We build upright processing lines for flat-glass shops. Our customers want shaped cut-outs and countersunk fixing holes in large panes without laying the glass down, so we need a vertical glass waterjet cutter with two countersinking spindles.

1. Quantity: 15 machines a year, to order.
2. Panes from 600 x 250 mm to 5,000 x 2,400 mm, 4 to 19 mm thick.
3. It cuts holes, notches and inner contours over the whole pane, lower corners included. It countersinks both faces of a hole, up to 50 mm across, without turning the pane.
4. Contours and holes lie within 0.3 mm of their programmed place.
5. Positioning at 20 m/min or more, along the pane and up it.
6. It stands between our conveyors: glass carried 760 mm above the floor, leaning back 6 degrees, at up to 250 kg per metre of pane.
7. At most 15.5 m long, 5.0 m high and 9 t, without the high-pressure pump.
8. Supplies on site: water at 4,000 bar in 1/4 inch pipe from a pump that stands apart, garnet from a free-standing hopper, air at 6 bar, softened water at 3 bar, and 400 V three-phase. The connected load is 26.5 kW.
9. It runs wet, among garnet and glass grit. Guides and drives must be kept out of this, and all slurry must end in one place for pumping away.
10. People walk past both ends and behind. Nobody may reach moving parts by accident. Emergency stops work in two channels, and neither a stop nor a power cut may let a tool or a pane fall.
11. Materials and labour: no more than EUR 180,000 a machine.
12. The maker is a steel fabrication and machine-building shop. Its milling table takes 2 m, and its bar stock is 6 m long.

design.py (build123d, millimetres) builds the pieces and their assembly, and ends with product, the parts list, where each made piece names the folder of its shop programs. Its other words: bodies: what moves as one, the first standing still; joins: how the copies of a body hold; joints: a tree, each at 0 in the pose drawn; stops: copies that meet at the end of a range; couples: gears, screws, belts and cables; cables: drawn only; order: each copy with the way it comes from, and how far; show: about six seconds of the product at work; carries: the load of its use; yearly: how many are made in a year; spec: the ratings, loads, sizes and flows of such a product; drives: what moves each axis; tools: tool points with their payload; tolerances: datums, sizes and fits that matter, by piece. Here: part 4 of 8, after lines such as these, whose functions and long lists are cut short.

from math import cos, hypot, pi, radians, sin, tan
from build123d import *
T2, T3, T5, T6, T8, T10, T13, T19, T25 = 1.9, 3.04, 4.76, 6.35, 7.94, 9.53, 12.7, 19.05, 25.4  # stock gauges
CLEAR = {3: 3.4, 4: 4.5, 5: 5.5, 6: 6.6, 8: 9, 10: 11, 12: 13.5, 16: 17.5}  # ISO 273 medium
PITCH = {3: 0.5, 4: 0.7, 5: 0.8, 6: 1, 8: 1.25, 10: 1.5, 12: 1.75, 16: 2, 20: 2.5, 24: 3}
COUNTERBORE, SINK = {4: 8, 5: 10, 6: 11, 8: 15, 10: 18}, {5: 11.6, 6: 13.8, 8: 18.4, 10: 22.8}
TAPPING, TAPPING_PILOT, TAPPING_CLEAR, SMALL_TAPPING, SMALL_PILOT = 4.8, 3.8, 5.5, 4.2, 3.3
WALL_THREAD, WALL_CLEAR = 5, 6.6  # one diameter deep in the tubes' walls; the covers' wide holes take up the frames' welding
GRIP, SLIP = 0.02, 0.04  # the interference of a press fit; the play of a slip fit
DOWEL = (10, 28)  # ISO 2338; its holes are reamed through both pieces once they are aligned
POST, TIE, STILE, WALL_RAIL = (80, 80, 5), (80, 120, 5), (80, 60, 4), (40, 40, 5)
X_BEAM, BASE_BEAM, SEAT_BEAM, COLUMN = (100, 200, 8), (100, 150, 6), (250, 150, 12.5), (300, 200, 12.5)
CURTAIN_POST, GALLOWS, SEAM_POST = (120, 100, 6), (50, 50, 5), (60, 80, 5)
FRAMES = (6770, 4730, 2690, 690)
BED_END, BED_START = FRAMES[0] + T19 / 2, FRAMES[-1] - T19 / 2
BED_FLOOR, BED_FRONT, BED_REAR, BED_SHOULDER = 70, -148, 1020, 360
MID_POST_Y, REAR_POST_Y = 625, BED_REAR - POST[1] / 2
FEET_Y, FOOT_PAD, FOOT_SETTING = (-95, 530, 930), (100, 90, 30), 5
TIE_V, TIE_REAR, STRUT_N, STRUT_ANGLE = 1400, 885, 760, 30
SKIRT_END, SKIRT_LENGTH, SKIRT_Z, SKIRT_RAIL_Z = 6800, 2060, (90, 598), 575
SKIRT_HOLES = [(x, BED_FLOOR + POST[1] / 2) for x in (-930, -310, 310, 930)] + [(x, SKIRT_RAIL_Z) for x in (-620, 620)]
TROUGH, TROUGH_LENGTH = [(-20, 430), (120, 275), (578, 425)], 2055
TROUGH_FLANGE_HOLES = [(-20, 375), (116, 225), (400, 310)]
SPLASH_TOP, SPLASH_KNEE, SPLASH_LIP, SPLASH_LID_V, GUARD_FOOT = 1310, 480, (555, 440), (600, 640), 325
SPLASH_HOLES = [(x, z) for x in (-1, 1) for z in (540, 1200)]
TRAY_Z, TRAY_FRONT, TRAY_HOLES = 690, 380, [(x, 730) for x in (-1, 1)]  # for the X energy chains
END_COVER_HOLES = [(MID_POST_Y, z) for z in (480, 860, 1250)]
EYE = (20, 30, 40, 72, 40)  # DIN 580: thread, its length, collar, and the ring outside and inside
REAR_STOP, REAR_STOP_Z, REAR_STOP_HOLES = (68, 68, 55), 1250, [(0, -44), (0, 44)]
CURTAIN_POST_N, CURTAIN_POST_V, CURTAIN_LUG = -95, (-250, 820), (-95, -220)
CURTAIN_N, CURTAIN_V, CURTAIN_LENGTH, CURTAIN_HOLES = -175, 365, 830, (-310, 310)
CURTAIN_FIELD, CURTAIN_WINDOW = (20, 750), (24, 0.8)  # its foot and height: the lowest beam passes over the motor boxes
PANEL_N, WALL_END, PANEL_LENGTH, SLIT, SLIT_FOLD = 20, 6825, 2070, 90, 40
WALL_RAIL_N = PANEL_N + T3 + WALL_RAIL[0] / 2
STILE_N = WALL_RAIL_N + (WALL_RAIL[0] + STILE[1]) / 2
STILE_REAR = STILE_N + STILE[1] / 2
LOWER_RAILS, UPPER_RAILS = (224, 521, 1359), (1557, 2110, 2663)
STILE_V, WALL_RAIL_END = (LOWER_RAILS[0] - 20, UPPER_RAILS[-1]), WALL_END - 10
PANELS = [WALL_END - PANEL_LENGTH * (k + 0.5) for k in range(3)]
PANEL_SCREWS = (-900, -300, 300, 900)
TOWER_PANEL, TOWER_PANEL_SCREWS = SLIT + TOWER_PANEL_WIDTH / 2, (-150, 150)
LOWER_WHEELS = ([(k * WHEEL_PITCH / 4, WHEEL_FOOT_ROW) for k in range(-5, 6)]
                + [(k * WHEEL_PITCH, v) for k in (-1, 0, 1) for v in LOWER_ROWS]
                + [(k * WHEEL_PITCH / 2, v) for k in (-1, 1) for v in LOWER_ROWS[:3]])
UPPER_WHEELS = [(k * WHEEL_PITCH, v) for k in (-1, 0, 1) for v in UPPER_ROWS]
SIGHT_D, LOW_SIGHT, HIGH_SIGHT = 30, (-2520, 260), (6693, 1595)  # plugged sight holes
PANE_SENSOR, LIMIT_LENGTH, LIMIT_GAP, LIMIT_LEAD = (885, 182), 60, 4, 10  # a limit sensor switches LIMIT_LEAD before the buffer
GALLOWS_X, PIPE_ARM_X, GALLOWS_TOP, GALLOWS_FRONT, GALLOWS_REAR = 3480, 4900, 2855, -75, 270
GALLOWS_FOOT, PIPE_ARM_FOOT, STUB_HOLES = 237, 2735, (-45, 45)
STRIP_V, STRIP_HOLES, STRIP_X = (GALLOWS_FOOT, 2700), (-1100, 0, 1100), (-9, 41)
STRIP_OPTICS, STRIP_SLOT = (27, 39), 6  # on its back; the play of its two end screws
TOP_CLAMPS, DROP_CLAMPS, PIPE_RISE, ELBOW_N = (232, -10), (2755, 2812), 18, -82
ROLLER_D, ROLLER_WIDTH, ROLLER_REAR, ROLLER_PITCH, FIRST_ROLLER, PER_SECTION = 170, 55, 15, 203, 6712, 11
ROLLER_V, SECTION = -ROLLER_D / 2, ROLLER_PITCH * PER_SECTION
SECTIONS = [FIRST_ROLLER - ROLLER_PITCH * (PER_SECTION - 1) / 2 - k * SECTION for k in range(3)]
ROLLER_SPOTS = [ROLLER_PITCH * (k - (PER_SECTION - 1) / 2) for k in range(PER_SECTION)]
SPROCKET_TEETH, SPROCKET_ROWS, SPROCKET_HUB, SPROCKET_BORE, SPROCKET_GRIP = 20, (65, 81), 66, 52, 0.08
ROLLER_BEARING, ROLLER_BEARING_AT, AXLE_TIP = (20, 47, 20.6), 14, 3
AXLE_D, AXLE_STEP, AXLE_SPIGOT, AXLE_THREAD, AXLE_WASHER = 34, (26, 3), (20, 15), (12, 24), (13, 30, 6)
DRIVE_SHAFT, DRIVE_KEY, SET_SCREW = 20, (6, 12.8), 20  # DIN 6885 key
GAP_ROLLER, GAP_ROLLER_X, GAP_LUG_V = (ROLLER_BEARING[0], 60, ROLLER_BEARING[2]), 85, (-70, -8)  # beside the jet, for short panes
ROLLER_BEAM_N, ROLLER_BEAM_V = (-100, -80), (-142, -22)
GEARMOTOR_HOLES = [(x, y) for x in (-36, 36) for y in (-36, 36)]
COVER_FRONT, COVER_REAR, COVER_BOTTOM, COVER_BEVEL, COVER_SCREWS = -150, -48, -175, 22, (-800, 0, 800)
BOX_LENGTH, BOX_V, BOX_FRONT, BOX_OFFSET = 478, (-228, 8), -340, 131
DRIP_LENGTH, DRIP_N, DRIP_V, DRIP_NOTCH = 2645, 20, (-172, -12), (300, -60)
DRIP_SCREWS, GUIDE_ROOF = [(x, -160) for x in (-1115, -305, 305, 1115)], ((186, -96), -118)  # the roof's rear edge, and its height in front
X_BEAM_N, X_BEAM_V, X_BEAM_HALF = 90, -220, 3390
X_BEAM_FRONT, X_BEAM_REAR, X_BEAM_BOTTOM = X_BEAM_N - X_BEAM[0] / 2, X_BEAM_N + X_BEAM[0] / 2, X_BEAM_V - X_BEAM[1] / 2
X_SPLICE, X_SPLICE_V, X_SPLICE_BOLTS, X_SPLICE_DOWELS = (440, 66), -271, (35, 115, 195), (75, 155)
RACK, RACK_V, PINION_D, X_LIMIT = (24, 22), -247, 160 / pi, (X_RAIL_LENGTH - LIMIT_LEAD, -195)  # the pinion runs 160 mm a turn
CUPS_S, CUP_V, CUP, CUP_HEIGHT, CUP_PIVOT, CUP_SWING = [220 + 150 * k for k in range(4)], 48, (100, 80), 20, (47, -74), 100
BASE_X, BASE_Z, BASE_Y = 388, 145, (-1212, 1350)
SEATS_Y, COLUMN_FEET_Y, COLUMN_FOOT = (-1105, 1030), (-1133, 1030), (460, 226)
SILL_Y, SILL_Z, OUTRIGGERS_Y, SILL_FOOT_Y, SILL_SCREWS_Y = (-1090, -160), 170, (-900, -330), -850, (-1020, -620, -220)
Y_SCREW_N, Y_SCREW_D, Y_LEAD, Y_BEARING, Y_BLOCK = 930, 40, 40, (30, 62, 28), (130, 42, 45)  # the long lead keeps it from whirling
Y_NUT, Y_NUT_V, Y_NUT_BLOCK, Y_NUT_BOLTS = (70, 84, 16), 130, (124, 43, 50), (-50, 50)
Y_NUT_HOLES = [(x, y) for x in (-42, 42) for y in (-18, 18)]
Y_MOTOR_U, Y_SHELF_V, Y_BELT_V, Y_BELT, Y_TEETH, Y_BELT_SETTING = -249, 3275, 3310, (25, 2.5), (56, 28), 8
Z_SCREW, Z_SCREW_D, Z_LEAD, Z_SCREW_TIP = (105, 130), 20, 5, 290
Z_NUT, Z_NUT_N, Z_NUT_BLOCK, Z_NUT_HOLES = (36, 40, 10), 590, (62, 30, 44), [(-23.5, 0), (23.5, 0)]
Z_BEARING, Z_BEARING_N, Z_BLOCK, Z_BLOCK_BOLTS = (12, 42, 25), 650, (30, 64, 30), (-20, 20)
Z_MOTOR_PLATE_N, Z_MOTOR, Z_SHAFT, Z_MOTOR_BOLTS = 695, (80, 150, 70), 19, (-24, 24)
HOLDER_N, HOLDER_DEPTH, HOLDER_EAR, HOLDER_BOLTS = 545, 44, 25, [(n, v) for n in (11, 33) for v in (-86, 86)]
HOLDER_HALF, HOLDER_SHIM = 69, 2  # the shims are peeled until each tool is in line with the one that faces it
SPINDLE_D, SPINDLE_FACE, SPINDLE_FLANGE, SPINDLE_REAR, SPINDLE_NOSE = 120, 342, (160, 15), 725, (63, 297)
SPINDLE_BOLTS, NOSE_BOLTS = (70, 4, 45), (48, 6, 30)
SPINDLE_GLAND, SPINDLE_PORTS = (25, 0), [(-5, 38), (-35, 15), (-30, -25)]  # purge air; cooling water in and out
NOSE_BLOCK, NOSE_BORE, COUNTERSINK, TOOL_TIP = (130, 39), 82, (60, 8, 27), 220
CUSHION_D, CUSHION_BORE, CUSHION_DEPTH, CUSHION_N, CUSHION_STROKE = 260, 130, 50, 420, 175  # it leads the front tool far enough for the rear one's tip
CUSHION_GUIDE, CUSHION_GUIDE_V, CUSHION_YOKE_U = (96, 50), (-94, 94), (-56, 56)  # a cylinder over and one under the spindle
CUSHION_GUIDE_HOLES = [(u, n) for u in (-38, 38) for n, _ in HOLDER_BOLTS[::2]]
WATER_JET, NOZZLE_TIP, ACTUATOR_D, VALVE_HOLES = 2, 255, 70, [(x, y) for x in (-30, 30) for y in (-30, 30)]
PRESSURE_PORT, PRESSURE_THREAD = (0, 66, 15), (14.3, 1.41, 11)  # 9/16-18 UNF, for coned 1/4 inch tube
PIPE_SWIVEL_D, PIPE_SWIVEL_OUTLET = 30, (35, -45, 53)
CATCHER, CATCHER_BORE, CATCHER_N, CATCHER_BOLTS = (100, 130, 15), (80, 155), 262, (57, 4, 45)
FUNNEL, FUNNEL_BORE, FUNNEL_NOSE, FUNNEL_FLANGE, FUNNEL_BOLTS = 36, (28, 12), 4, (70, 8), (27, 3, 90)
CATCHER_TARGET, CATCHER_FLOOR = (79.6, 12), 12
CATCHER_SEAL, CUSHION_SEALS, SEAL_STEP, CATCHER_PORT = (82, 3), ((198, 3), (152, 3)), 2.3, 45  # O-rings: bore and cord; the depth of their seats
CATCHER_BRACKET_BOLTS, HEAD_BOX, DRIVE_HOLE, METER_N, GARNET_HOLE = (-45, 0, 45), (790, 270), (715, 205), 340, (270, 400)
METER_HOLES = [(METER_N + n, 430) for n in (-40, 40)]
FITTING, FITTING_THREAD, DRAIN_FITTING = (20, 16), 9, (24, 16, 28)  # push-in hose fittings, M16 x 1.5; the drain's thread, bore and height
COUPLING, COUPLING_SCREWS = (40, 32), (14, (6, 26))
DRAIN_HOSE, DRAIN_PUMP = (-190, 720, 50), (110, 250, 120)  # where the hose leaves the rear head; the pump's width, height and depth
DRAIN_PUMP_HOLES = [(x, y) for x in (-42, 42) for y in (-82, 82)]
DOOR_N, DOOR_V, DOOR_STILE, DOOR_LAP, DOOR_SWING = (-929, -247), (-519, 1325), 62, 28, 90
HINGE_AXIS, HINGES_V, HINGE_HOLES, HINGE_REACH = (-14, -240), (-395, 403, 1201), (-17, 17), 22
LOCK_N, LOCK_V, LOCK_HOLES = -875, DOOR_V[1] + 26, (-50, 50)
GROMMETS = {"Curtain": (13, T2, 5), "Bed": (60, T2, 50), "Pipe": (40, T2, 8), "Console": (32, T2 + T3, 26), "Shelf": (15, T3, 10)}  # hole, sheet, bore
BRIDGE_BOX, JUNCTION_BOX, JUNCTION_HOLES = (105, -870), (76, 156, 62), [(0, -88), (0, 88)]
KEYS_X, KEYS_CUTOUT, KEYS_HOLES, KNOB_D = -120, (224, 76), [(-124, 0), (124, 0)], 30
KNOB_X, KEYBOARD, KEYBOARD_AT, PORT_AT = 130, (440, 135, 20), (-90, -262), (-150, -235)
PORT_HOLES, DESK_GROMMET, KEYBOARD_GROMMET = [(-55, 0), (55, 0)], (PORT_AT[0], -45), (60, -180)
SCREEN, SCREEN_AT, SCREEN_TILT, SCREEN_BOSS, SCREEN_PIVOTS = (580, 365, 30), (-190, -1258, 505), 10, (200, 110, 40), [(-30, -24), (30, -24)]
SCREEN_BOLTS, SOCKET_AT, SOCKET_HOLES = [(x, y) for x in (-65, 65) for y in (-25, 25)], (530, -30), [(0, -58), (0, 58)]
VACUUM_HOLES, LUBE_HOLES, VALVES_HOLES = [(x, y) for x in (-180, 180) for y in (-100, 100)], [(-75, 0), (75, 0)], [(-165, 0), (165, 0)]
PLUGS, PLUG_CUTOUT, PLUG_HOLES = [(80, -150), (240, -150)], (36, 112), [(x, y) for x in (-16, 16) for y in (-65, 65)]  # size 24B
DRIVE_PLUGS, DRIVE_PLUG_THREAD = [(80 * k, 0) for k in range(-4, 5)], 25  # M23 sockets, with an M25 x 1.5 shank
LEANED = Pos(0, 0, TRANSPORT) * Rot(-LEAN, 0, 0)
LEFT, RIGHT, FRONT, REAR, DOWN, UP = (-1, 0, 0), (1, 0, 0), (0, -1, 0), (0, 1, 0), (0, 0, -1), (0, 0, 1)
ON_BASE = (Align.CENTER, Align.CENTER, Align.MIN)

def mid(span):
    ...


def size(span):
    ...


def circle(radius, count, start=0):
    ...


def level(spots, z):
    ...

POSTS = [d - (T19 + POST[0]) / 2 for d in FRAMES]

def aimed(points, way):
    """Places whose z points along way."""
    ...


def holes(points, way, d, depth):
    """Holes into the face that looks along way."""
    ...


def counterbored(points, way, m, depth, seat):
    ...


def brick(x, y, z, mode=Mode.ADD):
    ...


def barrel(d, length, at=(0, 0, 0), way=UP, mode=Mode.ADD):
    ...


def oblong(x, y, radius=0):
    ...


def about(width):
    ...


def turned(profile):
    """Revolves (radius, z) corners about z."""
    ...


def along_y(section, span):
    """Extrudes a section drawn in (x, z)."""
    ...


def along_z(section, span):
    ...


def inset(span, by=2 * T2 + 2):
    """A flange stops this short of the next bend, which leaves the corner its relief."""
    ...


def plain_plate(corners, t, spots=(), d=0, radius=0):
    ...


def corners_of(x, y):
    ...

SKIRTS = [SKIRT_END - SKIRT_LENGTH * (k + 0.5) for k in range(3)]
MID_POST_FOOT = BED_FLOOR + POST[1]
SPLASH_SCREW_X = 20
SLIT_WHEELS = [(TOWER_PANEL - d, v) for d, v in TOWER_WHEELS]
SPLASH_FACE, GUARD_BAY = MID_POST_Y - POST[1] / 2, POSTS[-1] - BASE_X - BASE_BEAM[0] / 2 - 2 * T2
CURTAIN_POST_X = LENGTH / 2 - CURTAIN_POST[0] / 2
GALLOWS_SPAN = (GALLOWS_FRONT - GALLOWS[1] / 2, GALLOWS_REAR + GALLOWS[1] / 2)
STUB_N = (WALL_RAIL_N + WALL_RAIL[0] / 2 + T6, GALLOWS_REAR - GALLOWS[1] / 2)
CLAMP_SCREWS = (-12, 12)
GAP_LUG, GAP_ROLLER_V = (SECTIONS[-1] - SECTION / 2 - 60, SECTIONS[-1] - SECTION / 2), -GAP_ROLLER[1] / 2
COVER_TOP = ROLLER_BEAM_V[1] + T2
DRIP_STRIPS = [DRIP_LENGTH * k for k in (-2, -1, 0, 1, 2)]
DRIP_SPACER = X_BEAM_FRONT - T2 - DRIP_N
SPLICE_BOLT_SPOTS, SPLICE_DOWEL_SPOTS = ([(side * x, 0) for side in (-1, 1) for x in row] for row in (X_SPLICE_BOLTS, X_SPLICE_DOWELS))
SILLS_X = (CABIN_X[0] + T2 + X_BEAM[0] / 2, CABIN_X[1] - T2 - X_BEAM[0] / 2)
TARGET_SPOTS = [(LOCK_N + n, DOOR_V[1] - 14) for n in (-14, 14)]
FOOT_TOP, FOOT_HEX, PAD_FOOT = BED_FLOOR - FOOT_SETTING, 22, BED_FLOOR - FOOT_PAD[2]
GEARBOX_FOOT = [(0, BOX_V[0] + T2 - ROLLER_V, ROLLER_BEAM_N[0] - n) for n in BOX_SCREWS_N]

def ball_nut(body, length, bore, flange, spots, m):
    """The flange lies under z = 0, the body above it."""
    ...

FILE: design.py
def make_y_ball_nut():
    return ball_nut(Y_NUT[0], 84, Y_SCREW_D - 0.9, (110, *Y_NUT[1:]), Y_NUT_HOLES, 8)


def make_z_ball_nut():
    return ball_nut(Z_NUT[0], 40, Z_SCREW_D - 0.4, (58, *Z_NUT[1:]), Z_NUT_HOLES, 5)


Z_BEARING_FRONT = Z_BEARING_N - Z_BLOCK[2]


def make_z_ball_screw():
    """Its shoulder lies on z = 0, the thread above it."""
    seat, r, length = Z_BEARING[0] / 2, Z_SCREW_D / 2 - 0.25, Z_BEARING_FRONT - Z_SCREW_TIP
    with BuildPart() as part:
        turned([(0, -55), (5, -55), (5, -38), (seat, -38), (seat, 0), (r - 1.5, 0), (r, 1.5), (r, length), (0, length)])
    return part.part


def make_coupling():
    """The motor's hub lies on z = 0; each hub is slit, and a screw draws it shut."""
    r, length, (offset, rows) = COUPLING[0] / 2, COUPLING[1], COUPLING_SCREWS
    with BuildPart() as part:
        turned([(Z_SHAFT / 2, 0), (r, 0), (r, 12), (r - 4, 12), (r - 4, length - 12), (r, length - 12), (r, length), (5, length), (5, length / 2),
                (Z_SHAFT / 2, length / 2)])
        for z in rows:
            brick((0, r), about(1.5), (z - 6, z + 6), Mode.SUBTRACT)
            counterbored([(offset, r, z)], REAR, 4, r, r - 5)
            holes([(offset, 0, z)], REAR, 4, r)
    return part.part


Y_SHAFT, Y_PULLEY_WIDTH, PULLEY_FLANGE = 24, Y_BELT[0] + 8, 3
Y_PULLEYS = [teeth * 5 / pi - 1.1 for teeth in Y_TEETH]  # HTD 5M, over the tips


def make_y_belt():
    def loop(extra):
        big, small = (d / 2 + extra for d in Y_PULLEYS)
        lean = (big - small) / -Y_MOTOR_U
        a, b = (-big * lean, big * (1 - lean ** 2) ** 0.5), (Y_MOTOR_U - small * lean, small * (1 - lean ** 2) ** 0.5)
        with BuildSketch() as sketch:
            with BuildLine():
                ThreePointArc((a[0], -a[1]), (big, 0), a)
                Line(a, b)
                ThreePointArc(b, (Y_MOTOR_U - small, 0), (b[0], -b[1]))
                Line((b[0], -b[1]), (a[0], -a[1]))
            make_face()
        return sketch.sketch
    with BuildPart() as part:
        extrude(loop(Y_BELT[1]), Y_BELT[0], dir=UP)
        extrude(loop(0), Y_BELT[0], dir=UP, mode=Mode.SUBTRACT)
    return part.part


SPINDLE_SEAT = HOLDER_N - HOLDER_DEPTH
SPINDLE_FRONT, SPINDLE_TIP = SPINDLE_SEAT - SPINDLE_FACE, SPINDLE_SEAT - SPINDLE_NOSE[1]


def make_spindle():
    """The back of its flange lies on z = 0, with the nose toward +z."""
    r, (flange, thick), back = SPINDLE_D / 2, SPINDLE_FLANGE, SPINDLE_SEAT - SPINDLE_REAR
    with BuildPart() as part:
        turned([(0, back), (r - 3, back), (r, back + 3), (r, 0), (flange / 2, 0), (flange / 2, thick), (r, thick), (r, SPINDLE_FRONT),
                (SPINDLE_NOSE[0] / 2 + 0.05, SPINDLE_FRONT), (SPINDLE_NOSE[0] / 2 + 0.05, 0), (0, 0)])
        for side in (-1, 1):
            brick(about(flange), (side * (HOLDER_HALF - 1), side * flange), (0, thick), Mode.SUBTRACT)
        barrel(30, 28, (*SPINDLE_GLAND, back), DOWN)
        for port in SPINDLE_PORTS:
            barrel(14, 28, (*port, back), DOWN)
        holes(level(circle(*SPINDLE_BOLTS), thick), UP, CLEAR[8], thick)
        holes(level(circle(*NOSE_BOLTS), SPINDLE_FRONT), UP, 6, 16)
    return part.part


def make_spindle_shaft():
    r = SPINDLE_NOSE[0] / 2
    with BuildPart() as part:  # HSK-A63 socket
        turned([(0, 0), (r, 0), (r, SPINDLE_TIP), (24, SPINDLE_TIP), (22.4, SPINDLE_TIP - 32), (22.4, SPINDLE_TIP - 34), (0, SPINDLE_TIP - 34)])
    return part.part


ARBOR_LENGTH = SPINDLE_NOSE[1] - TOOL_TIP - COUNTERSINK[1] - COUNTERSINK[2]


def make_tool_arbor():
    with BuildPart() as part:  # HSK-A63 hollow taper, with the gripper's groove
        turned([(17, -32), (22.4, -32), (24, 0), (31.5, 0), (31.5, 14), (27.5, 17), (27.5, 20), (31.5, 23), (31.5, 28), (14, 28), (14, ARBOR_LENGTH),
                (8, ARBOR_LENGTH), (8, ARBOR_LENGTH - 22), (0, ARBOR_LENGTH - 22), (0, -6), (17, -6)])
        for side in (-1, 1):  # spanner flats
            brick((side * 12, side * 15), about(30), (ARBOR_LENGTH - 11, ARBOR_LENGTH), Mode.SUBTRACT)
    return part.part


def make_countersink():
    d, rim, cone = COUNTERSINK
    with BuildPart() as part:
        turned([(0, -20), (8, -20), (8, 0), (d / 2, 0), (d / 2, rim - 2), (1.5, rim + cone), (0, rim + cone)])
        with PolarLocations(d / 2, 3):  # coolant slots
            with Locations((0, 0, 4)):
                Box(d - 14, 2, rim + cone, align=ON_BASE, mode=Mode.SUBTRACT)
    return part.part


GUIDE_FRONT = CUSHION_N + 12
GUIDE_BODY, GUIDE_RODS = 128, (-20, 20)
GUIDE_SPOTS = [(u, CUSHION_GUIDE[1] / 2, GUIDE_FRONT - HOLDER_N + n) for u, n in CUSHION_GUIDE_HOLES]
YOKE_SPOTS = [(u, 0) for u in CUSHION_YOKE_U]


def make_cushion_cylinder():
    """Its front face lies on z = 0."""
    width, height = CUSHION_GUIDE
    with BuildPart() as part:
        along_z(oblong(about(width), about(height), 4), (-GUIDE_BODY, 0))
        holes([(x, 0, 0) for x in GUIDE_RODS], UP, 16.1, GUIDE_BODY)
        holes(GUIDE_SPOTS, REAR, CLEAR[6], height)
    return part.part


def make_cushion_piston():
    with BuildPart() as part:
        extrude(oblong(about(size(CUSHION_YOKE_U) + 16), (-11, 21), 4), 12)
        for x in GUIDE_RODS:
            barrel(16, GUIDE_BODY + CUSHION_STROKE, (x, 0, 0), DOWN)
            barrel(22, 8, (x, 0, -GUIDE_BODY - CUSHION_STROKE), DOWN)
        holes(level(YOKE_SPOTS, 12), UP, CLEAR[6], 12)
    return part.part


def make_cutting_head():
    """Air actuator, valve with the pressure port on top, collimating tube, mixing chamber with the garnet inlet, and mixing tube."""
    tip = SPINDLE_SEAT - NOZZLE_TIP
    with BuildPart() as part:
        extrude(oblong(about(76), about(76), 10), 50)
        barrel(ACTUATOR_D, 75, way=DOWN)
        turned([(0.38, 50), (15, 50), (15, 66), (10, 66), (10, tip - 120), (14, tip - 120), (14, tip - 75), (16, tip - 75), (16, tip - 55),
                (8, tip - 42), (3.5, tip - 42), (3.5, tip - 5), (1.5, tip), (0.38, tip)])
        barrel(20, PRESSURE_PORT[1], (0, 0, PRESSURE_PORT[2]), REAR)
        holes([PRESSURE_PORT], REAR, PRESSURE_THREAD[0], PRESSURE_THREAD[2] + 2)
        barrel(8, 40, (0, 0, tip - 95), REAR)
        holes(level(VALVE_HOLES, 0), DOWN, 6, 14)
    return part.part


def make_pipe_swivel():
    """Turns about its stem and about its arm, so that the whip bends neither the port nor its own threaded end."""
    # Its three parts are drawn in one
    (reach, arm, high), r = PIPE_SWIVEL_OUTLET, PIPE_SWIVEL_D / 2
    with BuildPart() as part:
        barrel(PRESSURE_THREAD[0], PRESSURE_THREAD[2], way=DOWN)
        barrel(PIPE_SWIVEL_D, high + r)
        barrel(PIPE_SWIVEL_D - 4, r - arm, (0, 0, high), FRONT)
        barrel(18, reach, (0, arm, high), RIGHT)
        for side in (-1, 1):  # spanner flats
            brick((side * 12, side * r), about(PIPE_SWIVEL_D), (4, 18), Mode.SUBTRACT)
    return part.part


def o_ring(bore, cord):
    with BuildPart() as part:
        Torus((bore + cord) / 2, cord / 2)
    return part.part


def make_catcher_target():
    with BuildPart() as part:
        barrel(*CATCHER_TARGET)
    return part.part


def make_catcher_funnel():
    """The back of its flange lies on z = 0. Its mouth takes a jet that trails by 20 degrees, and its cone leads that into the pot."""
    r, (mouth, throat), (flange, thick), reach = FUNNEL / 2, FUNNEL_BORE, FUNNEL_FLANGE, CATCHER_N - FUNNEL_NOSE
    with BuildPart() as part:
        turned([(throat / 2, -T19), (r, -T19), (r, 0), (flange / 2, 0), (flange / 2, thick), (r, thick), (r, reach - 1), (r - 1, reach), (mouth / 2, reach)])
        holes(level(circle(*FUNNEL_BOLTS), thick), UP, CLEAR[6], thick)
    return part.part


def make_catcher_balls():
    # The loose charge is drawn as one block with a groove that the water passes round
    r, length = CATCHER_TARGET[0] / 2, CATCHER_BORE[1] - CATCHER_TARGET[1]
    near, far = (length - CATCHER_PORT + edge for edge in about(DRAIN_FITTING[0]))
    with BuildPart() as part:
        turned([(0, 0), (r, 0), (r, near), (r - 10, near), (r - 10, far), (r, far), (r, length), (0, length)])
    return part.part


def make_drain_fitting():
    m, bore, high = DRAIN_FITTING
    with BuildPart() as part:
        turned([(bore / 2, -FITTING_THREAD), (m / 2, -FITTING_THREAD), (m / 2, 0), (m / 2 + 3, 0), (m / 2 + 3, 8), (bore / 2 + 2, 8), (bore / 2 + 2, high),
                (bore / 2, high)])
    return part.part


def foot_plate(x, y, spots, m, thick=6):
    extrude(oblong(about(x), about(y), 4), thick)
    holes(level(spots, thick), UP, CLEAR[m], thick)


def make_abrasive_meter():
    with BuildPart() as part:
        foot_plate(100, 40, [(n - METER_N, 0) for n, _ in METER_HOLES], 5)
        brick(about(56), (-40, 20), (0, 62))
        barrel(56, 110, (0, 20, 33), REAR)
    return part.part


def make_vacuum_pump():
    with BuildPart() as part:
        foot_plate(390, 230, VACUUM_HOLES, 6)
        brick(about(140), about(120), (6, 40))
        barrel(150, 200, (-170, 0, 100), RIGHT)
        brick((30, 160), about(160), (25, 180))
        barrel(70, 110, (100, 80, 120), REAR)
    return part.part


def make_drain_pump():
    """Two diaphragm chambers with the air motor between them; the inlet and the outlet lie on y."""
    width, height, depth = DRAIN_PUMP
    with BuildPart() as part:
        foot_plate(width, 190, DRAIN_PUMP_HOLES, 6)
        brick(about(40), about(100), (0, depth))
        for way in (LEFT, RIGHT):
            barrel(100, width / 2, (0, 0, depth / 2), way)
        barrel(26, height, (0, -height / 2, depth / 2), REAR)
    return part.part


def make_grease_pump():
    with BuildPart() as part:
        foot_plate(175, 60, LUBE_HOLES, 6)
        brick(about(120), about(110), (0, 130))
        barrel(115, 170, (0, 55, 68), REAR)
    return part.part


def make_valve_terminal():
    with BuildPart() as part:
        foot_plate(355, 110, VALVES_HOLES, 6)
        brick(about(300), about(110), (6, 40))
        with Locations((0, 0, 40)), GridLocations(24, 0, 12, 1):
            Box(21, 100, 35, align=ON_BASE)
    return part.part


SUMP_OUTLET = (60, 0, 150)


def make_sump_pump():
    with BuildPart() as part:
        barrel(26, SUMP_OUTLET[2], (*SUMP_OUTLET[:2], 0))
        turned([(0, 0), (62, 0), (62, 40), (52, 48), (52, 165), (40, 180), (0, 180)])
    return part.part


def make_plug_socket():
    with BuildPart() as part:
        extrude(oblong(about(44), about(146), 4), 5)
        brick(about(42), about(116), (5, 30))
        brick(about(PLUG_CUTOUT[0] - 2), about(PLUG_CUTOUT[1] - 2), (-20, 0))
        brick(about(34), about(106), (12, 30), Mode.SUBTRACT)
        holes(level(PLUG_HOLES, 5), UP, CLEAR[4], 5)
    return part.part


def make_drive_socket():
    r = DRIVE_PLUG_THREAD / 2
    with BuildPart() as part:
        turned([(0, -18), (r, -18), (r, 0), (r + 4, 0), (r + 4, 5), (11.5, 5), (11.5, 24), (9.5, 24), (9.5, 8), (0, 8)])
    return part.part


def make_hose_coupling():
    with BuildPart() as part:
        extrude(oblong(about(44), about(146), 4), 5)
        turned([(4, -20), (11, -20), (11, 5), (16, 5), (16, 45), (4, 45)])
        holes(level(PLUG_HOLES, 5), UP, CLEAR[4], 5)
        holes([(0, 0, 5)], UP, 8, 5)
    return part.part


def make_light_curtain():
    """Its two feet lie on z = 0."""
    with BuildPart() as part:
        along_y(oblong((15, 55), (10, 50), 5), about(CURTAIN_LENGTH - 16))
        barrel(28, CURTAIN_LENGTH, (35, -CURTAIN_LENGTH / 2, 30), REAR)  # end caps
        for y in CURTAIN_HOLES:
            brick((-14, 30), (y - 20, y + 20), (0, 5))
            brick((15, 30), (y - 20, y + 20), (0, 20))
        holes([(0, y, 5) for y in CURTAIN_HOLES], UP, CLEAR[6], 5)
    return part.part


def make_curtain_window():
    return plain_plate(corners_of(about(CURTAIN_WINDOW[0]), about(CURTAIN_FIELD[1])), CURTAIN_WINDOW[1])


def make_rear_stop():
    width, height, depth = REAR_STOP
    with BuildPart() as part:
        foot_plate(30, 104, REAR_STOP_HOLES, WALL_THREAD, thick=4)
        extrude(oblong(about(width), about(height), 6), depth)
        turned([(0, depth), (15, depth), (15, depth + 16), (22, depth + 18), (22, depth + 28), (14, depth + 35), (0, depth + 36)])
    return part.part


def make_height_sensor():
    """It reaches past the gallows' leg, and its optics look back at the glass beside it."""
    with BuildPart() as part:
        brick(STRIP_X, about(size(STRIP_V)), (0, 22))
        brick(STRIP_OPTICS, inset(about(size(STRIP_V)), 6), (-3, 0))
        counterbored([(0, STRIP_HOLES[1], 22)], UP, WALL_THREAD, 22, 14)
        for width, deep in ((CLEAR[WALL_THREAD], 22), (COUNTERBORE[WALL_THREAD], 14)):
            with BuildSketch(Plane.XY.offset(22)), Locations(*[(0, v) for v in STRIP_HOLES[::2]]):
                SlotCenterToCenter(STRIP_SLOT, width, rotation=90)
            extrude(amount=-deep, mode=Mode.SUBTRACT)
    return part.part


def make_pipe_clamp():
    with BuildPart() as part:
        brick(about(42), about(34), (0, 2 * PIPE_RISE))
        counterbored([(x, 0, 2 * PIPE_RISE) for x in CLAMP_SCREWS], UP, WALL_THREAD, 2 * PIPE_RISE, 12)
        holes([(0, 17, PIPE_RISE)], REAR, 6.5, 34)
    return part.part


def make_pipe_elbow():
    """Turns the pipe down; its origin is under the middle of its screws."""
    reach = GALLOWS_SPAN[0] - PIPE_RISE - ELBOW_N
    with BuildPart() as part:
        brick(about(42), (reach - 16, 14), (0, 2 * PIPE_RISE + 6))
        counterbored([(x, 0, 2 * PIPE_RISE + 6) for x in CLAMP_SCREWS], UP, WALL_THREAD, 2 * PIPE_RISE + 6, 18)
        barrel(18, 20, (0, 14, PIPE_RISE), REAR)  # gland nuts for coned 1/4 inch tube
        barrel(18, 20, (0, reach, 0), DOWN)
    return part.part


def make_fixed_hinge_leaf():
    """The pin's axis is z."""
    face = -HINGE_AXIS[0]
    with BuildPart() as part:
        brick((face - 5, face), (0, HINGE_REACH + 10), about(60))
        for z in (-30, 15):
            barrel(13, 15, (0, 0, z))
            brick((0, face), (0, 6), (z, z + 15))
            brick((-15, 0), (HINGE_AXIS[0] - DOOR_FACE + 5, 6), (z, z + 15))  # stops the door square to the cabin
        barrel(6, 60, (0, 0, -30))
        holes([(face - 5, HINGE_REACH, z) for z in HINGE_HOLES], LEFT, CLEAR[6], 5)
    return part.part


DOOR_FACE = -1 - T8


def make_moving_hinge_leaf():
    face = DOOR_FACE - HINGE_AXIS[0]
    with BuildPart() as part:
        brick((face - 5, face), (-HINGE_REACH - 10, -8), about(60))
        brick((face - 5, face - 1), (-9, -2), about(29.8))
        barrel(13, 29.8, (0, 0, -14.9))
        holes([(0, 0, 15)], UP, 6.1, 30)
        holes([(face - 5, -HINGE_REACH, z) for z in HINGE_HOLES], LEFT, CLEAR[6], 5)
    return part.part


def make_door_pane():
    return plain_plate(corners_of(inset(DOOR_N, DOOR_LAP + 8), inset(DOOR_V, DOOR_LAP + 8)), 4, radius=8)


def make_door_lock():
    with BuildPart() as part:
        extrude(oblong(about(140), about(2 * (LOCK_V - DOOR_V[1]) - 4), 4), 42)
        counterbored([(n, 0, 42) for n in LOCK_HOLES], UP, 6, 42, 34)
    return part.part


def make_lock_target():
    with BuildPart() as part:
        extrude(oblong(about(50), about(26), 3), 18)
        counterbored([(n - LOCK_N, 0, 18) for n, _ in TARGET_SPOTS], UP, 6, 18, 13)
    return part.part


def field_box():
    with BuildPart() as part:
        foot_plate(40, 200, JUNCTION_HOLES, 6)
        extrude(oblong(about(JUNCTION_BOX[0]), about(JUNCTION_BOX[1]), 6), JUNCTION_BOX[2])
    return part.part


def make_screen():
    """The back of its slab lies on z = 0."""
    width, height, thick = SCREEN
    with BuildPart() as part:
        extrude(oblong(about(width), about(height), 6), thick)
        brick(about(width - 36), about(height - 36), (thick - 1, thick), Mode.SUBTRACT)
        brick(about(SCREEN_BOSS[0]), about(SCREEN_BOSS[1]), (-SCREEN_BOSS[2], 0))
        for way in (LEFT, RIGHT):
            holes([(way[0] * SCREEN_BOSS[0] / 2, y, z) for y, z in SCREEN_PIVOTS], way, 6, 12)
    return part.part


def make_screen_glass():
    return plain_plate(corners_of(about(SCREEN[0] - 37), about(SCREEN[1] - 37)), 1)


STOP_AT = (-84, 0)


def make_key_panel():
    with BuildPart() as part:
        extrude(oblong(about(KEYS_CUTOUT[0] + 42), about(KEYS_CUTOUT[1] + 28), 4), 3)
        brick(about(KEYS_CUTOUT[0] - 2), about(KEYS_CUTOUT[1] - 2), (-28, 0))
        with Locations((30, 0, 3)), GridLocations(33, 46, 5, 2):
            Cylinder(12, 10, align=ON_BASE)
        holes(level(KEYS_HOLES, 3), UP, TAPPING_CLEAR, 3)
        holes(level([STOP_AT], 3), UP, 22, 31)
    return part.part


def set_screw(length):
    with BuildPart() as part:
        turned([(0, -length), (2.4, -length), (3, 0.6 - length), (3, 0), (0, 0)])
        with BuildSketch():
            RegularPolygon(1.5, 6, major_radius=False)
        extrude(amount=-3.5, mode=Mode.SUBTRACT)
    return part.part


def make_hose_fitting():
    r, high = FITTING[0] / 2, FITTING[1]
    with BuildPart() as part:
        turned([(3, -FITTING_THREAD), (8, -FITTING_THREAD), (8, 0), (r, 0), (r, high - 4), (7, high - 3), (7, high), (4, high), (4, 2), (3, 2)])
    return part.part


def grommet(hole, t, bore):
    r = hole / 2
    with BuildPart() as part:
        turned([(bore / 2, -t - 2), (r - 1, -t - 2), (r + 0.8, -t), (r, -t), (r, 0), (r + 3, 0), (r + 2, 2), (bore / 2, 2)])
    return part.part


def make_stop_button():
    with BuildPart() as part:
        turned([(0, -20), (11, -20), (11, 0), (15, 0), (15, 16), (22, 18), (22, 28), (14, 35), (0, 36)])
    return part.part


def make_handwheel():
    with BuildPart() as part:
        turned([(0, -25), (KNOB_D / 2 - 1, -25), (KNOB_D / 2, -24), (KNOB_D / 2, 0), (36, 0), (36, 10), (30, 14), (28, 34), (0, 36)])
    return part.part


def make_keyboard():
    with BuildPart() as part:
        extrude(oblong(about(KEYBOARD[0]), about(KEYBOARD[1]), 5), KEYBOARD[2])
        brick(about(KEYBOARD[0] - 20), about(KEYBOARD[1] - 20), (KEYBOARD[2] - 2, KEYBOARD[2]), Mode.SUBTRACT)
    return part.part


def make_usb_port():
    with BuildPart() as part:
        foot_plate(130, 24, PORT_HOLES, 3, thick=5)
        turned([(0, 0), (44, 0), (44, 70), (34, 85), (0, 85)])
    return part.part


def make_service_socket():
    with BuildPart() as part:
        foot_plate(100, 140, SOCKET_HOLES, 6)
        turned([(0, 0), (44, 0), (44, 70), (36, 76), (36, 120), (46, 124), (46, 150), (0, 155)])
    return part.part


# ---------------------------------------------------------------- where everything goes

STEEL, SHEET, INOX, ALU = "mild steel S235", "steel DC01", "stainless steel 304", "aluminium 6061-T6"
GREY, WHITE, BLUE, BLACK = "#68696b paint", "#ececec paint", "#152a4d paint", "#141414 paint"
BRIGHT, ANODISED = "stainless steel", "aluminium"

FACING, SIDEWAYS = Location(Plane.XZ), Location(Plane.YZ)  # z toward the operator; z to the right
BACKING = Location(Plane((0, 0, 0), LEFT, REAR))
REARWARD = Location(Plane((0, 0, 0), RIGHT, REAR))
INWARD = Location(Plane((0, 0, 0), REAR, LEFT))
RISING = Location(Plane((0, 0, 0), UP, FRONT))
OVER = Rot(0, 180, 0)

PIECES, PLACES, SCREWS, BODIES = {}, {}, {}, {"frame": []}


def copies(name):
    return [f"{name}-{k + 1}" for k in range(len(PLACES[name]))]


def place(name, entry, places, bodies=("frame",)):
    """Lists a piece and its places; its copies are dealt out evenly to the bodies."""
    PIECES[name], PLACES[name] = entry, list(places)
    for k, copy in enumerate(copies(name)):
        BODIES.setdefault(bodies[k * len(bodies) // len(PLACES[name])], []).append(copy)


def made(name, material, finish, places, bodies=("frame",), **more):
    place(name, {"folder": name.lower().replace(" ", "_"), "material": material, "finish": finish, **more}, places, bodies)


def bought(name, what, finish, grams, places, bodies=("frame",), **more):
    place(name, {"bought": what, "finish": finish, "grams": grams, **more}, places, bodies)


def standard_part(name, code, places, bodies=("frame",), finish=BRIGHT):
    place(name, {"bought": code, "finish": finish}, places, bodies)


def grommeted(kind, places):
    bought(f"{kind} grommet", f"rubber grommet {GROMMETS[kind][0]}", "black rubber", round(GROMMETS[kind][0] / 6), places, material="rubber EPDM")


def screwed(name, standard, m, length, places, bodies=("frame",)):
    """Stainless; on drives, guides and all that moves, with medium threadlocker."""
    SCREWS[name] = (standard, m, length)
    place(name, {"bought": f"{standard} {'' if standard == 'TAPPING' else 'M'}{m}x{length}", "finish": BRIGHT}, places, bodies)


def sealed(name, section, face, body):
    place(name, {"bought": "ORING {}x{}".format(*section), "material": "rubber EPDM"}, [face * Pos(0, 0, SEAL_STEP / 2)], (body,))


def grubbed(name, length, hubs, shaft_d, z, way, bodies):
    """Set screws whose tips bear on the shafts."""
    spot = aimed([(0, way[1] * (shaft_d / 2 + length), z)], way)
    place(name, {"bought": f"ISO4026 M6x{length}", "finish": BRIGHT}, within(hubs, spot), bodies)


def threads(points, way, m, depth, male=False, pitch=None):
    return [{"male": male, "d": m, "pitch": pitch or PITCH[m], "from": list(p), "to": list(Vector(p) - Vector(way) * depth)} for p in points]


def within(frames, places):
    return [frame * at for frame in frames for at in places]


def spots(frames, points, z=0, way=UP):
    return within(frames, aimed(level(points, z), way))


def both(places, own="x", through=0, centre=0):
    """The places and their mirror images. own: the piece's axis across its plane of symmetry; through: a plate's thickness."""
    flip = lambda v: Vector(-v.X, v.Y, v.Z)
    images = [Plane(flip(p.origin + p.z_dir * through) + Vector(2 * centre, 0, 0), flip(p.x_dir) * (-1 if own == "x" else 1),
                    flip(p.z_dir) * (-1 if own == "z" else 1))
              for p in map(Plane, places)]
    return [*places, *map(Location, images)]


def lean(x, n, v):
    return LEANED * Pos(x, n, v)


def of(name):
    return PLACES[name]


# Beds
made("Cross plate", STEEL, GREY, both([Pos(-d - T19 / 2, 0, 0) * SIDEWAYS for d in FRAMES], "z", T19))
RUNS = ("Outer", "Inner")
for run in RUNS:
    made(f"{run} front tube", STEEL, GREY, both([Pos(0, BED_FRONT + POST[0] / 2, BED_FLOOR + POST[1] / 2)], "z"))
    made(f"{run} rear tube", STEEL, GREY, both([Pos(0, MID_POST_Y, BED_FLOOR + POST[1] / 2)], "z"))
    made(f"{run} skirt rail", STEEL, GREY, both([Pos(0, BED_FRONT + WALL_RAIL[0] / 2, SKIRT_RAIL_Z)], "z"))
    made(f"{run} wall rail", STEEL, GREY, both([lean(0, WALL_RAIL_N, v) for v in LOWER_RAILS + UPPER_RAILS], "z"))
TOWER_FEET = [(side * BASE_X, y) for side in (-1, 1) for y in SEATS_Y] + [(x, SILL_FOOT_Y) for x in SILLS_X]
FEET = both([Pos(-d, y, 0) for d in FRAMES for y in FEET_Y]) + [Pos(x, y, 0) for x, y in TOWER_FEET]
made("Foot pad", STEEL, GREY, within(FEET, [Pos(0, 0, PAD_FOOT)]))
bought("Levelling foot", "levelling foot M24, 100 across", "zinc steel", 900, FEET, threads=threads([(0, 0, FOOT_TOP)], UP, 24, FOOT_TOP - FOOT_HEX - 1, True))
standard_part("Foot nut", "ISO4035 M24", within(of("Foot pad"), [OVER]), finish="zinc steel")
made("Rear post", STEEL, GREY, both([Pos(-d, REAR_POST_Y, BED_FLOOR) for d in POSTS]))
made("Middle post", STEEL, GREY, both([Pos(-d, MID_POST_Y, MID_POST_FOOT) for d in POSTS]))
made("Tie", STEEL, GREY, both([lean(-d, STILE_REAR, TIE_V) * Rot(-90, 0, 0) for d in POSTS]))
made("Stile", STEEL, GREY, both([lean(-d, STILE_N, STILE_V[0]) for d in POSTS]))
made("Strut", STEEL, GREY, both([lean(-d, STRUT_N, TIE_V + TIE[1] / 2) * Rot(STRUT_ANGLE, 0, 0) for d in POSTS]))
made("Stile cap", STEEL, GREY, both([lean(-d, STILE_N, STILE_V[1]) for d in (POSTS[0], POSTS[-1])]))
bought("Lifting eye", "eye bolt DIN 580 M20, 1200 kg", "zinc steel", 450, within(of("Stile cap"), [Pos(0, 0, T25)]),
       threads=threads([(0, 0, 0)], UP, *EYE[:2], True))
made("Knee plate", STEEL, "#b7b1a6 paint", both([lean(-POSTS[0] - POST[0] / 2 - T6, 0, 0) * SIDEWAYS], "z", T6))
bought("Rear stop", "emergency stop button in its box, two break contacts", "#d01414 plastic", 220,
       both([Pos(-POSTS[1], BED_REAR, REAR_STOP_Z) * REARWARD]))
screwed("Rear stop screw", "ISO4762", WALL_THREAD, 12, spots(of("Rear stop"), REAR_STOP_HOLES, 4))
for name, side in (("Left X beam", -1), ("Right X beam", 1)):
    made(name, STEEL, BLACK, both([lean(-X_BEAM_HALF, X_BEAM_N, X_BEAM_V)]),
         threads=threads([(side * (X_LIMIT[0] - X_BEAM_HALF), X_BEAM[0] / 2, X_LIMIT[1] - X_BEAM_V)], REAR, 12, X_BEAM[2], pitch=1))
made("Roller beam", STEEL, BLACK, both([lean(-d, ROLLER_BEAM_N[1], ROLLER_V) * FACING for d in SECTIONS], "z", size(ROLLER_BEAM_N)))
made("Gap lug", STEEL, BLACK, both([lean(-GAP_ROLLER_X, ROLLER_BEAM_N[1], GAP_ROLLER_V) * FACING], "z", size(ROLLER_BEAM_N)))

made("X splice", STEEL, BLACK, [lean(0, X_BEAM_FRONT, X_SPLICE_V) * FACING, lean(0, X_BEAM_N, X_BEAM_BOTTOM) * Rot(180, 0, 0)])
screwed("X splice bolt", "ISO4762", 10, 30, spots(of("X splice"), SPLICE_BOLT_SPOTS, T19))
standard_part("X splice dowel", "ISO2338 {}x{}".format(*DOWEL), spots(of("X splice"), SPLICE_DOWEL_SPOTS, T19 - DOWEL[1]))
made("Curtain lug", STEEL, GREY, both([lean(-BED_END, *CURTAIN_LUG) * INWARD], "y"))
made("Curtain post", STEEL, GREY, both([lean(-CURTAIN_POST_X, CURTAIN_POST_N, CURTAIN_POST_V[0])]))
made("Post cap", STEEL, GREY, within(of("Curtain post"), [Pos(0, 0, size(CURTAIN_POST_V))]))
made("Trough", INOX, BRIGHT, both([Pos(TROUGH_LENGTH * (k + 0.5) - BED_END, 0, 0) for k in range(3)]))
made("Trough flange", INOX, "#b7b1a6 paint", both([Pos(-BED_END - T3, 0, 0) * SIDEWAYS], "z", T3))
screwed("Trough screw", "ISO7380", 6, 16, both(aimed([(-BED_END - T3, y, z) for y, z in TROUGH_FLANGE_HOLES], LEFT)))
BAYS = [(mid(pair), -size(pair)) for pair in zip(POSTS, POSTS[1:])]
made("Splash wall", SHEET, BLACK, both([Pos(-d, 0, 0) for d, _ in BAYS[:2]]))
made("Short splash wall", SHEET, BLACK, both([Pos(-BAYS[2][0], 0, 0)]))
made("Passage guard", SHEET, BLACK, both([Pos(GUARD_BAY / 2 - POSTS[-1], 0, 0)]))
GUARD_SCREWS = [(x, x * (bay / 2 - SPLASH_SCREW_X) - d) for d, bay in BAYS for x in (-1, 1)] + [(-1, SPLASH_SCREW_X - POSTS[-1])]
screwed("Splash wall screw", "ISO7380", WALL_THREAD, 10,
        both(aimed([(x, SPLASH_FACE - T2, z) for side, x in GUARD_SCREWS for k, z in SPLASH_HOLES if k == side], FRONT)
             + [lean(x, STILE_REAR + T2, mid(SPLASH_LID_V)) * REARWARD for _, x in GUARD_SCREWS]))
made("Chain tray", INOX, BLACK, of("Splash wall"))
made("Short chain tray", INOX, BLACK, of("Short splash wall"))
screwed("Tray screw", "ISO7380", WALL_THREAD, 12,
        both(aimed([(x * (bay / 2 - SPLASH_SCREW_X) - d, SPLASH_FACE - 2 * T2, z) for d, bay in BAYS for x, z in TRAY_HOLES], FRONT)))
END_COVER_X = -POSTS[0] - POST[0] / 2 - T2
made("End cover", SHEET, WHITE, both([Pos(END_COVER_X, 0, 0) * SIDEWAYS], "z", T2))
screwed("End cover screw", "ISO7380", WALL_THREAD, 10, both(aimed([(END_COVER_X, y, z) for y, z in END_COVER_HOLES], LEFT)))
made("Skirt", SHEET, WHITE, both([Pos(-d, BED_FRONT, 0) * FACING for d in SKIRTS]))
SKIRT_SCREWS = [(x - d, BED_FRONT - T2, z) for d in SKIRTS for x, z in SKIRT_HOLES]
screwed("Skirt screw", "ISO7380", WALL_THREAD, 10, both(aimed(SKIRT_SCREWS, FRONT)))

# Wall
WALL_FACES = both([lean(-d, PANEL_N, 0) * FACING for d in PANELS])
SLIT_FACES = both([lean(-TOWER_PANEL, PANEL_N, 0) * FACING])
LOWER_PLACES, UPPER_PLACES = both([lean(-d, PANEL_N + T3, 0) * FACING for d in PANELS], "z", T3), within(WALL_FACES, [Pos(0, 0, -T3)])
made("Lower sight panel", SHEET, WHITE, [LOWER_PLACES.pop(2)])
made("Upper sight panel", SHEET, WHITE, [UPPER_PLACES.pop(3)])
made("Lower panel", SHEET, WHITE, LOWER_PLACES)
made("Upper panel", SHEET, WHITE, UPPER_PLACES)
bought("Sight plug", "snap-in blanking plug 30", "black plastic", 3, [lean(x, PANEL_N, v) * FACING for x, v in (LOW_SIGHT, HIGH_SIGHT)], material="PA6")
made("Slit panel", INOX, BRIGHT, [SLIT_FACES[0] * Pos(0, 0, -T3)])
made("Right slit panel", INOX, BRIGHT, [SLIT_FACES[1] * Pos(0, 0, -T3)])
screwed("Panel screw", "ISO7380", WALL_THREAD, 10, spots(WALL_FACES, [(x, v) for x in PANEL_SCREWS for v in LOWER_RAILS + UPPER_RAILS])
        + spots(SLIT_FACES, [(x, v) for x in TOWER_PANEL_SCREWS for v in LOWER_RAILS + UPPER_RAILS]))
WHEELED = [(["Lower panel-1", "Lower panel-2", "Lower sight panel-1", *copies("Lower panel")[2:]], WALL_FACES, LOWER_WHEELS),
           ([*copies("Upper panel")[:3], "Upper sight panel-1", *copies("Upper panel")[3:]], WALL_FACES, UPPER_WHEELS),
           (["Slit panel-1"], SLIT_FACES[:1], SLIT_WHEELS), (["Right slit panel-1"], SLIT_FACES[1:], [(-x, v) for x, v in SLIT_WHEELS])]
bought("Wall wheel", "snap-in idler wheel 42 x 17 in its holder", "#55575a plastic", 38,
       [face * Pos(x, v, 0) for _, faces, wheels in WHEELED for face in faces for x, v in wheels], material="PA6")
bought("Pane sensor", "convergent-beam glass sensor M12, range 30 mm, 24 V PNP", "#4a4fd8 plastic", 25,
       both([lean(PANE_SENSOR[0] - d, PANEL_N - 8, PANE_SENSOR[1]) * FACING for d in PANELS]),
       threads=threads([(0, 0, 0)], UP, 12, 36, True, 1))

# Gallows with the height sensor, and the arm that carries the pressure pipe
STUBS = [(GALLOWS_X, UPPER_RAILS[1]), (GALLOWS_X, UPPER_RAILS[2]), (PIPE_ARM_X, UPPER_RAILS[2])]
made("Stub plate", INOX, BRIGHT, [lean(x, STUB_N[0], v) * FACING for x, v in STUBS])
made("Stub", INOX, BRIGHT, [lean(x, STUB_N[0], v) * REARWARD for x, v in STUBS])
screwed("Stub screw", "ISO4762", WALL_THREAD, 16, spots(of("Stub plate"), [(x, 0) for x in STUB_HOLES], 0, DOWN))
made("Gallows post", INOX, BRIGHT, [lean(GALLOWS_X, GALLOWS_REAR, UPPER_RAILS[1] - GALLOWS[1])])
made("Gallows bar", INOX, BRIGHT, [lean(GALLOWS_X, GALLOWS_SPAN[0], GALLOWS_TOP) * REARWARD])
made("Gallows leg", INOX, BRIGHT, [lean(GALLOWS_X, GALLOWS_FRONT, GALLOWS_FOOT)])
bought("Height sensor", "reflex measuring light grid for glass, 2450 mm, range 150 mm, 24 V", "#0c0c0c plastic", 3200, [lean(GALLOWS_X, GALLOWS_SPAN[0], mid(STRIP_V)) * FACING])
screwed("Height sensor screw", "ISO4762", WALL_THREAD, 16, spots(of("Height sensor"), [(0, v) for v in STRIP_HOLES], 8))
made("Pipe arm post", INOX, BRIGHT, [lean(PIPE_ARM_X, GALLOWS_REAR, UPPER_RAILS[2] - GALLOWS[1])])
made("Pipe arm", INOX, BRIGHT, [lean(PIPE_ARM_X, GALLOWS_SPAN[0], GALLOWS_TOP) * REARWARD])
made("Pipe arm drop", INOX, BRIGHT, [lean(PIPE_ARM_X, GALLOWS_FRONT, PIPE_ARM_FOOT)])
bought("Pipe clamp", "pipe clamp for 1/4 inch tube", "#4f8fc0 plastic", 45,
       [lean(PIPE_ARM_X, n, GALLOWS_TOP + GALLOWS[1] / 2) for n in TOP_CLAMPS] + [lean(PIPE_ARM_X, GALLOWS_SPAN[0], v) * FACING for v in DROP_CLAMPS],
       material="PP")
bought("Pipe elbow", "high-pressure elbow 4200 bar, 1/4 inch", BRIGHT, 600, [lean(PIPE_ARM_X, ELBOW_N, GALLOWS_TOP + GALLOWS[1] / 2)])
screwed("Pipe clamp screw", "ISO4762", WALL_THREAD, 30, spots(of("Pipe clamp") + of("Pipe elbow"), [(x, 0) for x in CLAMP_SCREWS], 2 * PIPE_RISE - 12))

# Conveyor: six sections, each a gearmotor's roller and ten more that chains pass the drive on to
ROLLERS = both([lean(x - d, ROLLER_REAR, ROLLER_V) * FACING for d in SECTIONS for x in ROLLER_SPOTS])
ROLLER_BODIES = [f"roller {k + 1}" if k % PER_SECTION else f"conveyor {k // PER_SECTION + 1}" for k in range(len(ROLLERS))]
IDLERS, IDLER_BODIES = ([item for k, item in enumerate(row) if k % PER_SECTION] for row in (ROLLERS, ROLLER_BODIES))
DRIVERS, CONVEYORS = ROLLERS[::PER_SECTION], ROLLER_BODIES[::PER_SECTION]
made("Roller hub", ALU, "#d9a900 paint", IDLERS, IDLER_BODIES)
made("Drive hub", ALU, "#d9a900 paint", DRIVERS, CONVEYORS)
grubbed("Set screw", SET_SCREW, DRIVERS, DRIVE_SHAFT - SLIP, mid(SPROCKET_ROWS), REAR, CONVEYORS)
bought("Sprocket", "stainless double sprocket for two chains 083, 20 teeth, bore 52 H7", BRIGHT, 480, ROLLERS, ROLLER_BODIES)
made("Tyre", "TPU", "#e0b000 plastic", ROLLERS, ROLLER_BODIES)
ROLLER_SEATS = within(IDLERS, [Pos(0, 0, ROLLER_BEARING_AT)])
bought("Roller bearing outer", "double-row ball bearing 3204-2RS, stainless", BRIGHT, 110, ROLLER_SEATS, IDLER_BODIES)
bought("Roller bearing inner", "double-row ball bearing 3204-2RS, stainless", BRIGHT, 50, ROLLER_SEATS)
bought("Hub clip", "retaining ring DIN 472, 47 x 1.75, stainless", BRIGHT, 7, ROLLER_SEATS, IDLER_BODIES, flexible=True)
GAP_ROLLERS = both([lean(-GAP_ROLLER_X, ROLLER_REAR, GAP_ROLLER_V) * FACING])
GAP_SEATS, GAP_BODIES = within(GAP_ROLLERS, [Pos(0, 0, ROLLER_BEARING_AT)]), ("gap roller 1", "gap roller 2")
TRACK_ROLLER = "sealed stainless track roller 60 x 20.6, bore 20, with PU tread"
bought("Gap roller", TRACK_ROLLER, "#e0b000 plastic", 170, GAP_SEATS, GAP_BODIES)
bought("Gap roller inner", TRACK_ROLLER, BRIGHT, 75, GAP_SEATS)
bought("Axle clip", "retaining ring DIN 471, 20 x 1.2, stainless", BRIGHT, 1.3, ROLLER_SEATS + GAP_SEATS, flexible=True)
made("Roller axle", "stainless steel 303", BRIGHT, ROLLER_SEATS + GAP_SEATS)
BEAM_FACE = Pos(0, 0, ROLLER_REAR - ROLLER_BEAM_N[0])
bought("Axle washer", "heavy washer DIN 7349 M12, stainless", BRIGHT, 27, within(IDLERS + GAP_ROLLERS, [BEAM_FACE]))
screwed("Axle screw", "ISO4762", 12, 30, within(of("Axle washer"), [Pos(0, 0, AXLE_WASHER[2])]))
# The rollers stand just under 16 links apart, so each loop has its slack and needs no tensioner
bought("Roller chain", "nickel-plated lube-free roller chain 083, 52 links, with connecting link", BRIGHT, 280,
       both([lean(x + ROLLER_PITCH / 2 - d, ROLLER_REAR - SPROCKET_ROWS[k % 2], ROLLER_V) * FACING for d in SECTIONS for k, x in enumerate(ROLLER_SPOTS[:-1])]))
GEARMOTORS, GEARMOTOR = within(DRIVERS, [BEAM_FACE]), "three-phase motor 400 V 0.37 kW with worm gearbox 30:1"
bought("Left gearmotor", GEARMOTOR + ", left hand", "#3f5f86 paint", 9500, GEARMOTORS[:3], threads=threads(GEARBOX_FOOT, FRONT, 6, 14))
bought("Right gearmotor", GEARMOTOR + ", right hand", "#3f5f86 paint", 9500, GEARMOTORS[3:], threads=threads(GEARBOX_FOOT, FRONT, 6, 14))
bought("Left gearmotor shaft", GEARMOTOR + ", left hand", "steel", 650, GEARMOTORS[:3], CONVEYORS[:3])
bought("Right gearmotor shaft", GEARMOTOR + ", right hand", "steel", 650, GEARMOTORS[3:], CONVEYORS[3:])
screwed("Gearmotor screw", "ISO4762", 8, 25, spots(GEARMOTORS, GEARMOTOR_HOLES, 10))
COVERS = both([lean(-d, 0, 0) for d in SECTIONS])
made("Left rail cover", SHEET, WHITE, COVERS[:2])
made("Left inner rail cover", SHEET, WHITE, COVERS[2:3])
made("Right rail cover", SHEET, WHITE, COVERS[3:5])
made("Right inner rail cover", SHEET, WHITE, COVERS[5:])
screwed("Rail cover screw", "ISO7380", 6, 12, spots(COVERS, [(x, mid(ROLLER_BEAM_N)) for x in COVER_SCREWS], COVER_TOP))
made("Motor box", SHEET, WHITE, both([lean(ROLLER_SPOTS[0] + BOX_OFFSET - d, 0, 0) for d in SECTIONS]))
screwed("Motor box screw", "ISO7380", 6, 12, within(GEARMOTORS, aimed([(x, y - T2, z) for x, y, z in GEARBOX_FOOT], FRONT)))
made("Guide roof", INOX, BRIGHT, [lean(x, 0, 0) for x in DRIP_STRIPS])
DRIP_FACES = [lean(x, DRIP_N, 0) * FACING for x in DRIP_STRIPS]
made("Drip strip", INOX, BRIGHT, DRIP_FACES[:2] + DRIP_FACES[3:])
made("Middle drip strip", INOX, BRIGHT, DRIP_FACES[2:3])
bought("Drip strip spacer", "stainless spacer sleeve 6.4 x 12 x 18", BRIGHT, 11, spots(DRIP_FACES, DRIP_SCREWS, -DRIP_SPACER))
screwed("Drip strip screw", "ISO7380", 6, 30, spots(DRIP_FACES, DRIP_SCREWS, T2))

# X axes
XS, GRIPPERS, JAWS = ("x1", "x2"), ("gripper 1", "gripper 2"), ("jaw 1", "jaw 2")
CUPS = [f"cup {k + 1}" for k in range(2 * len(CUPS_S))]
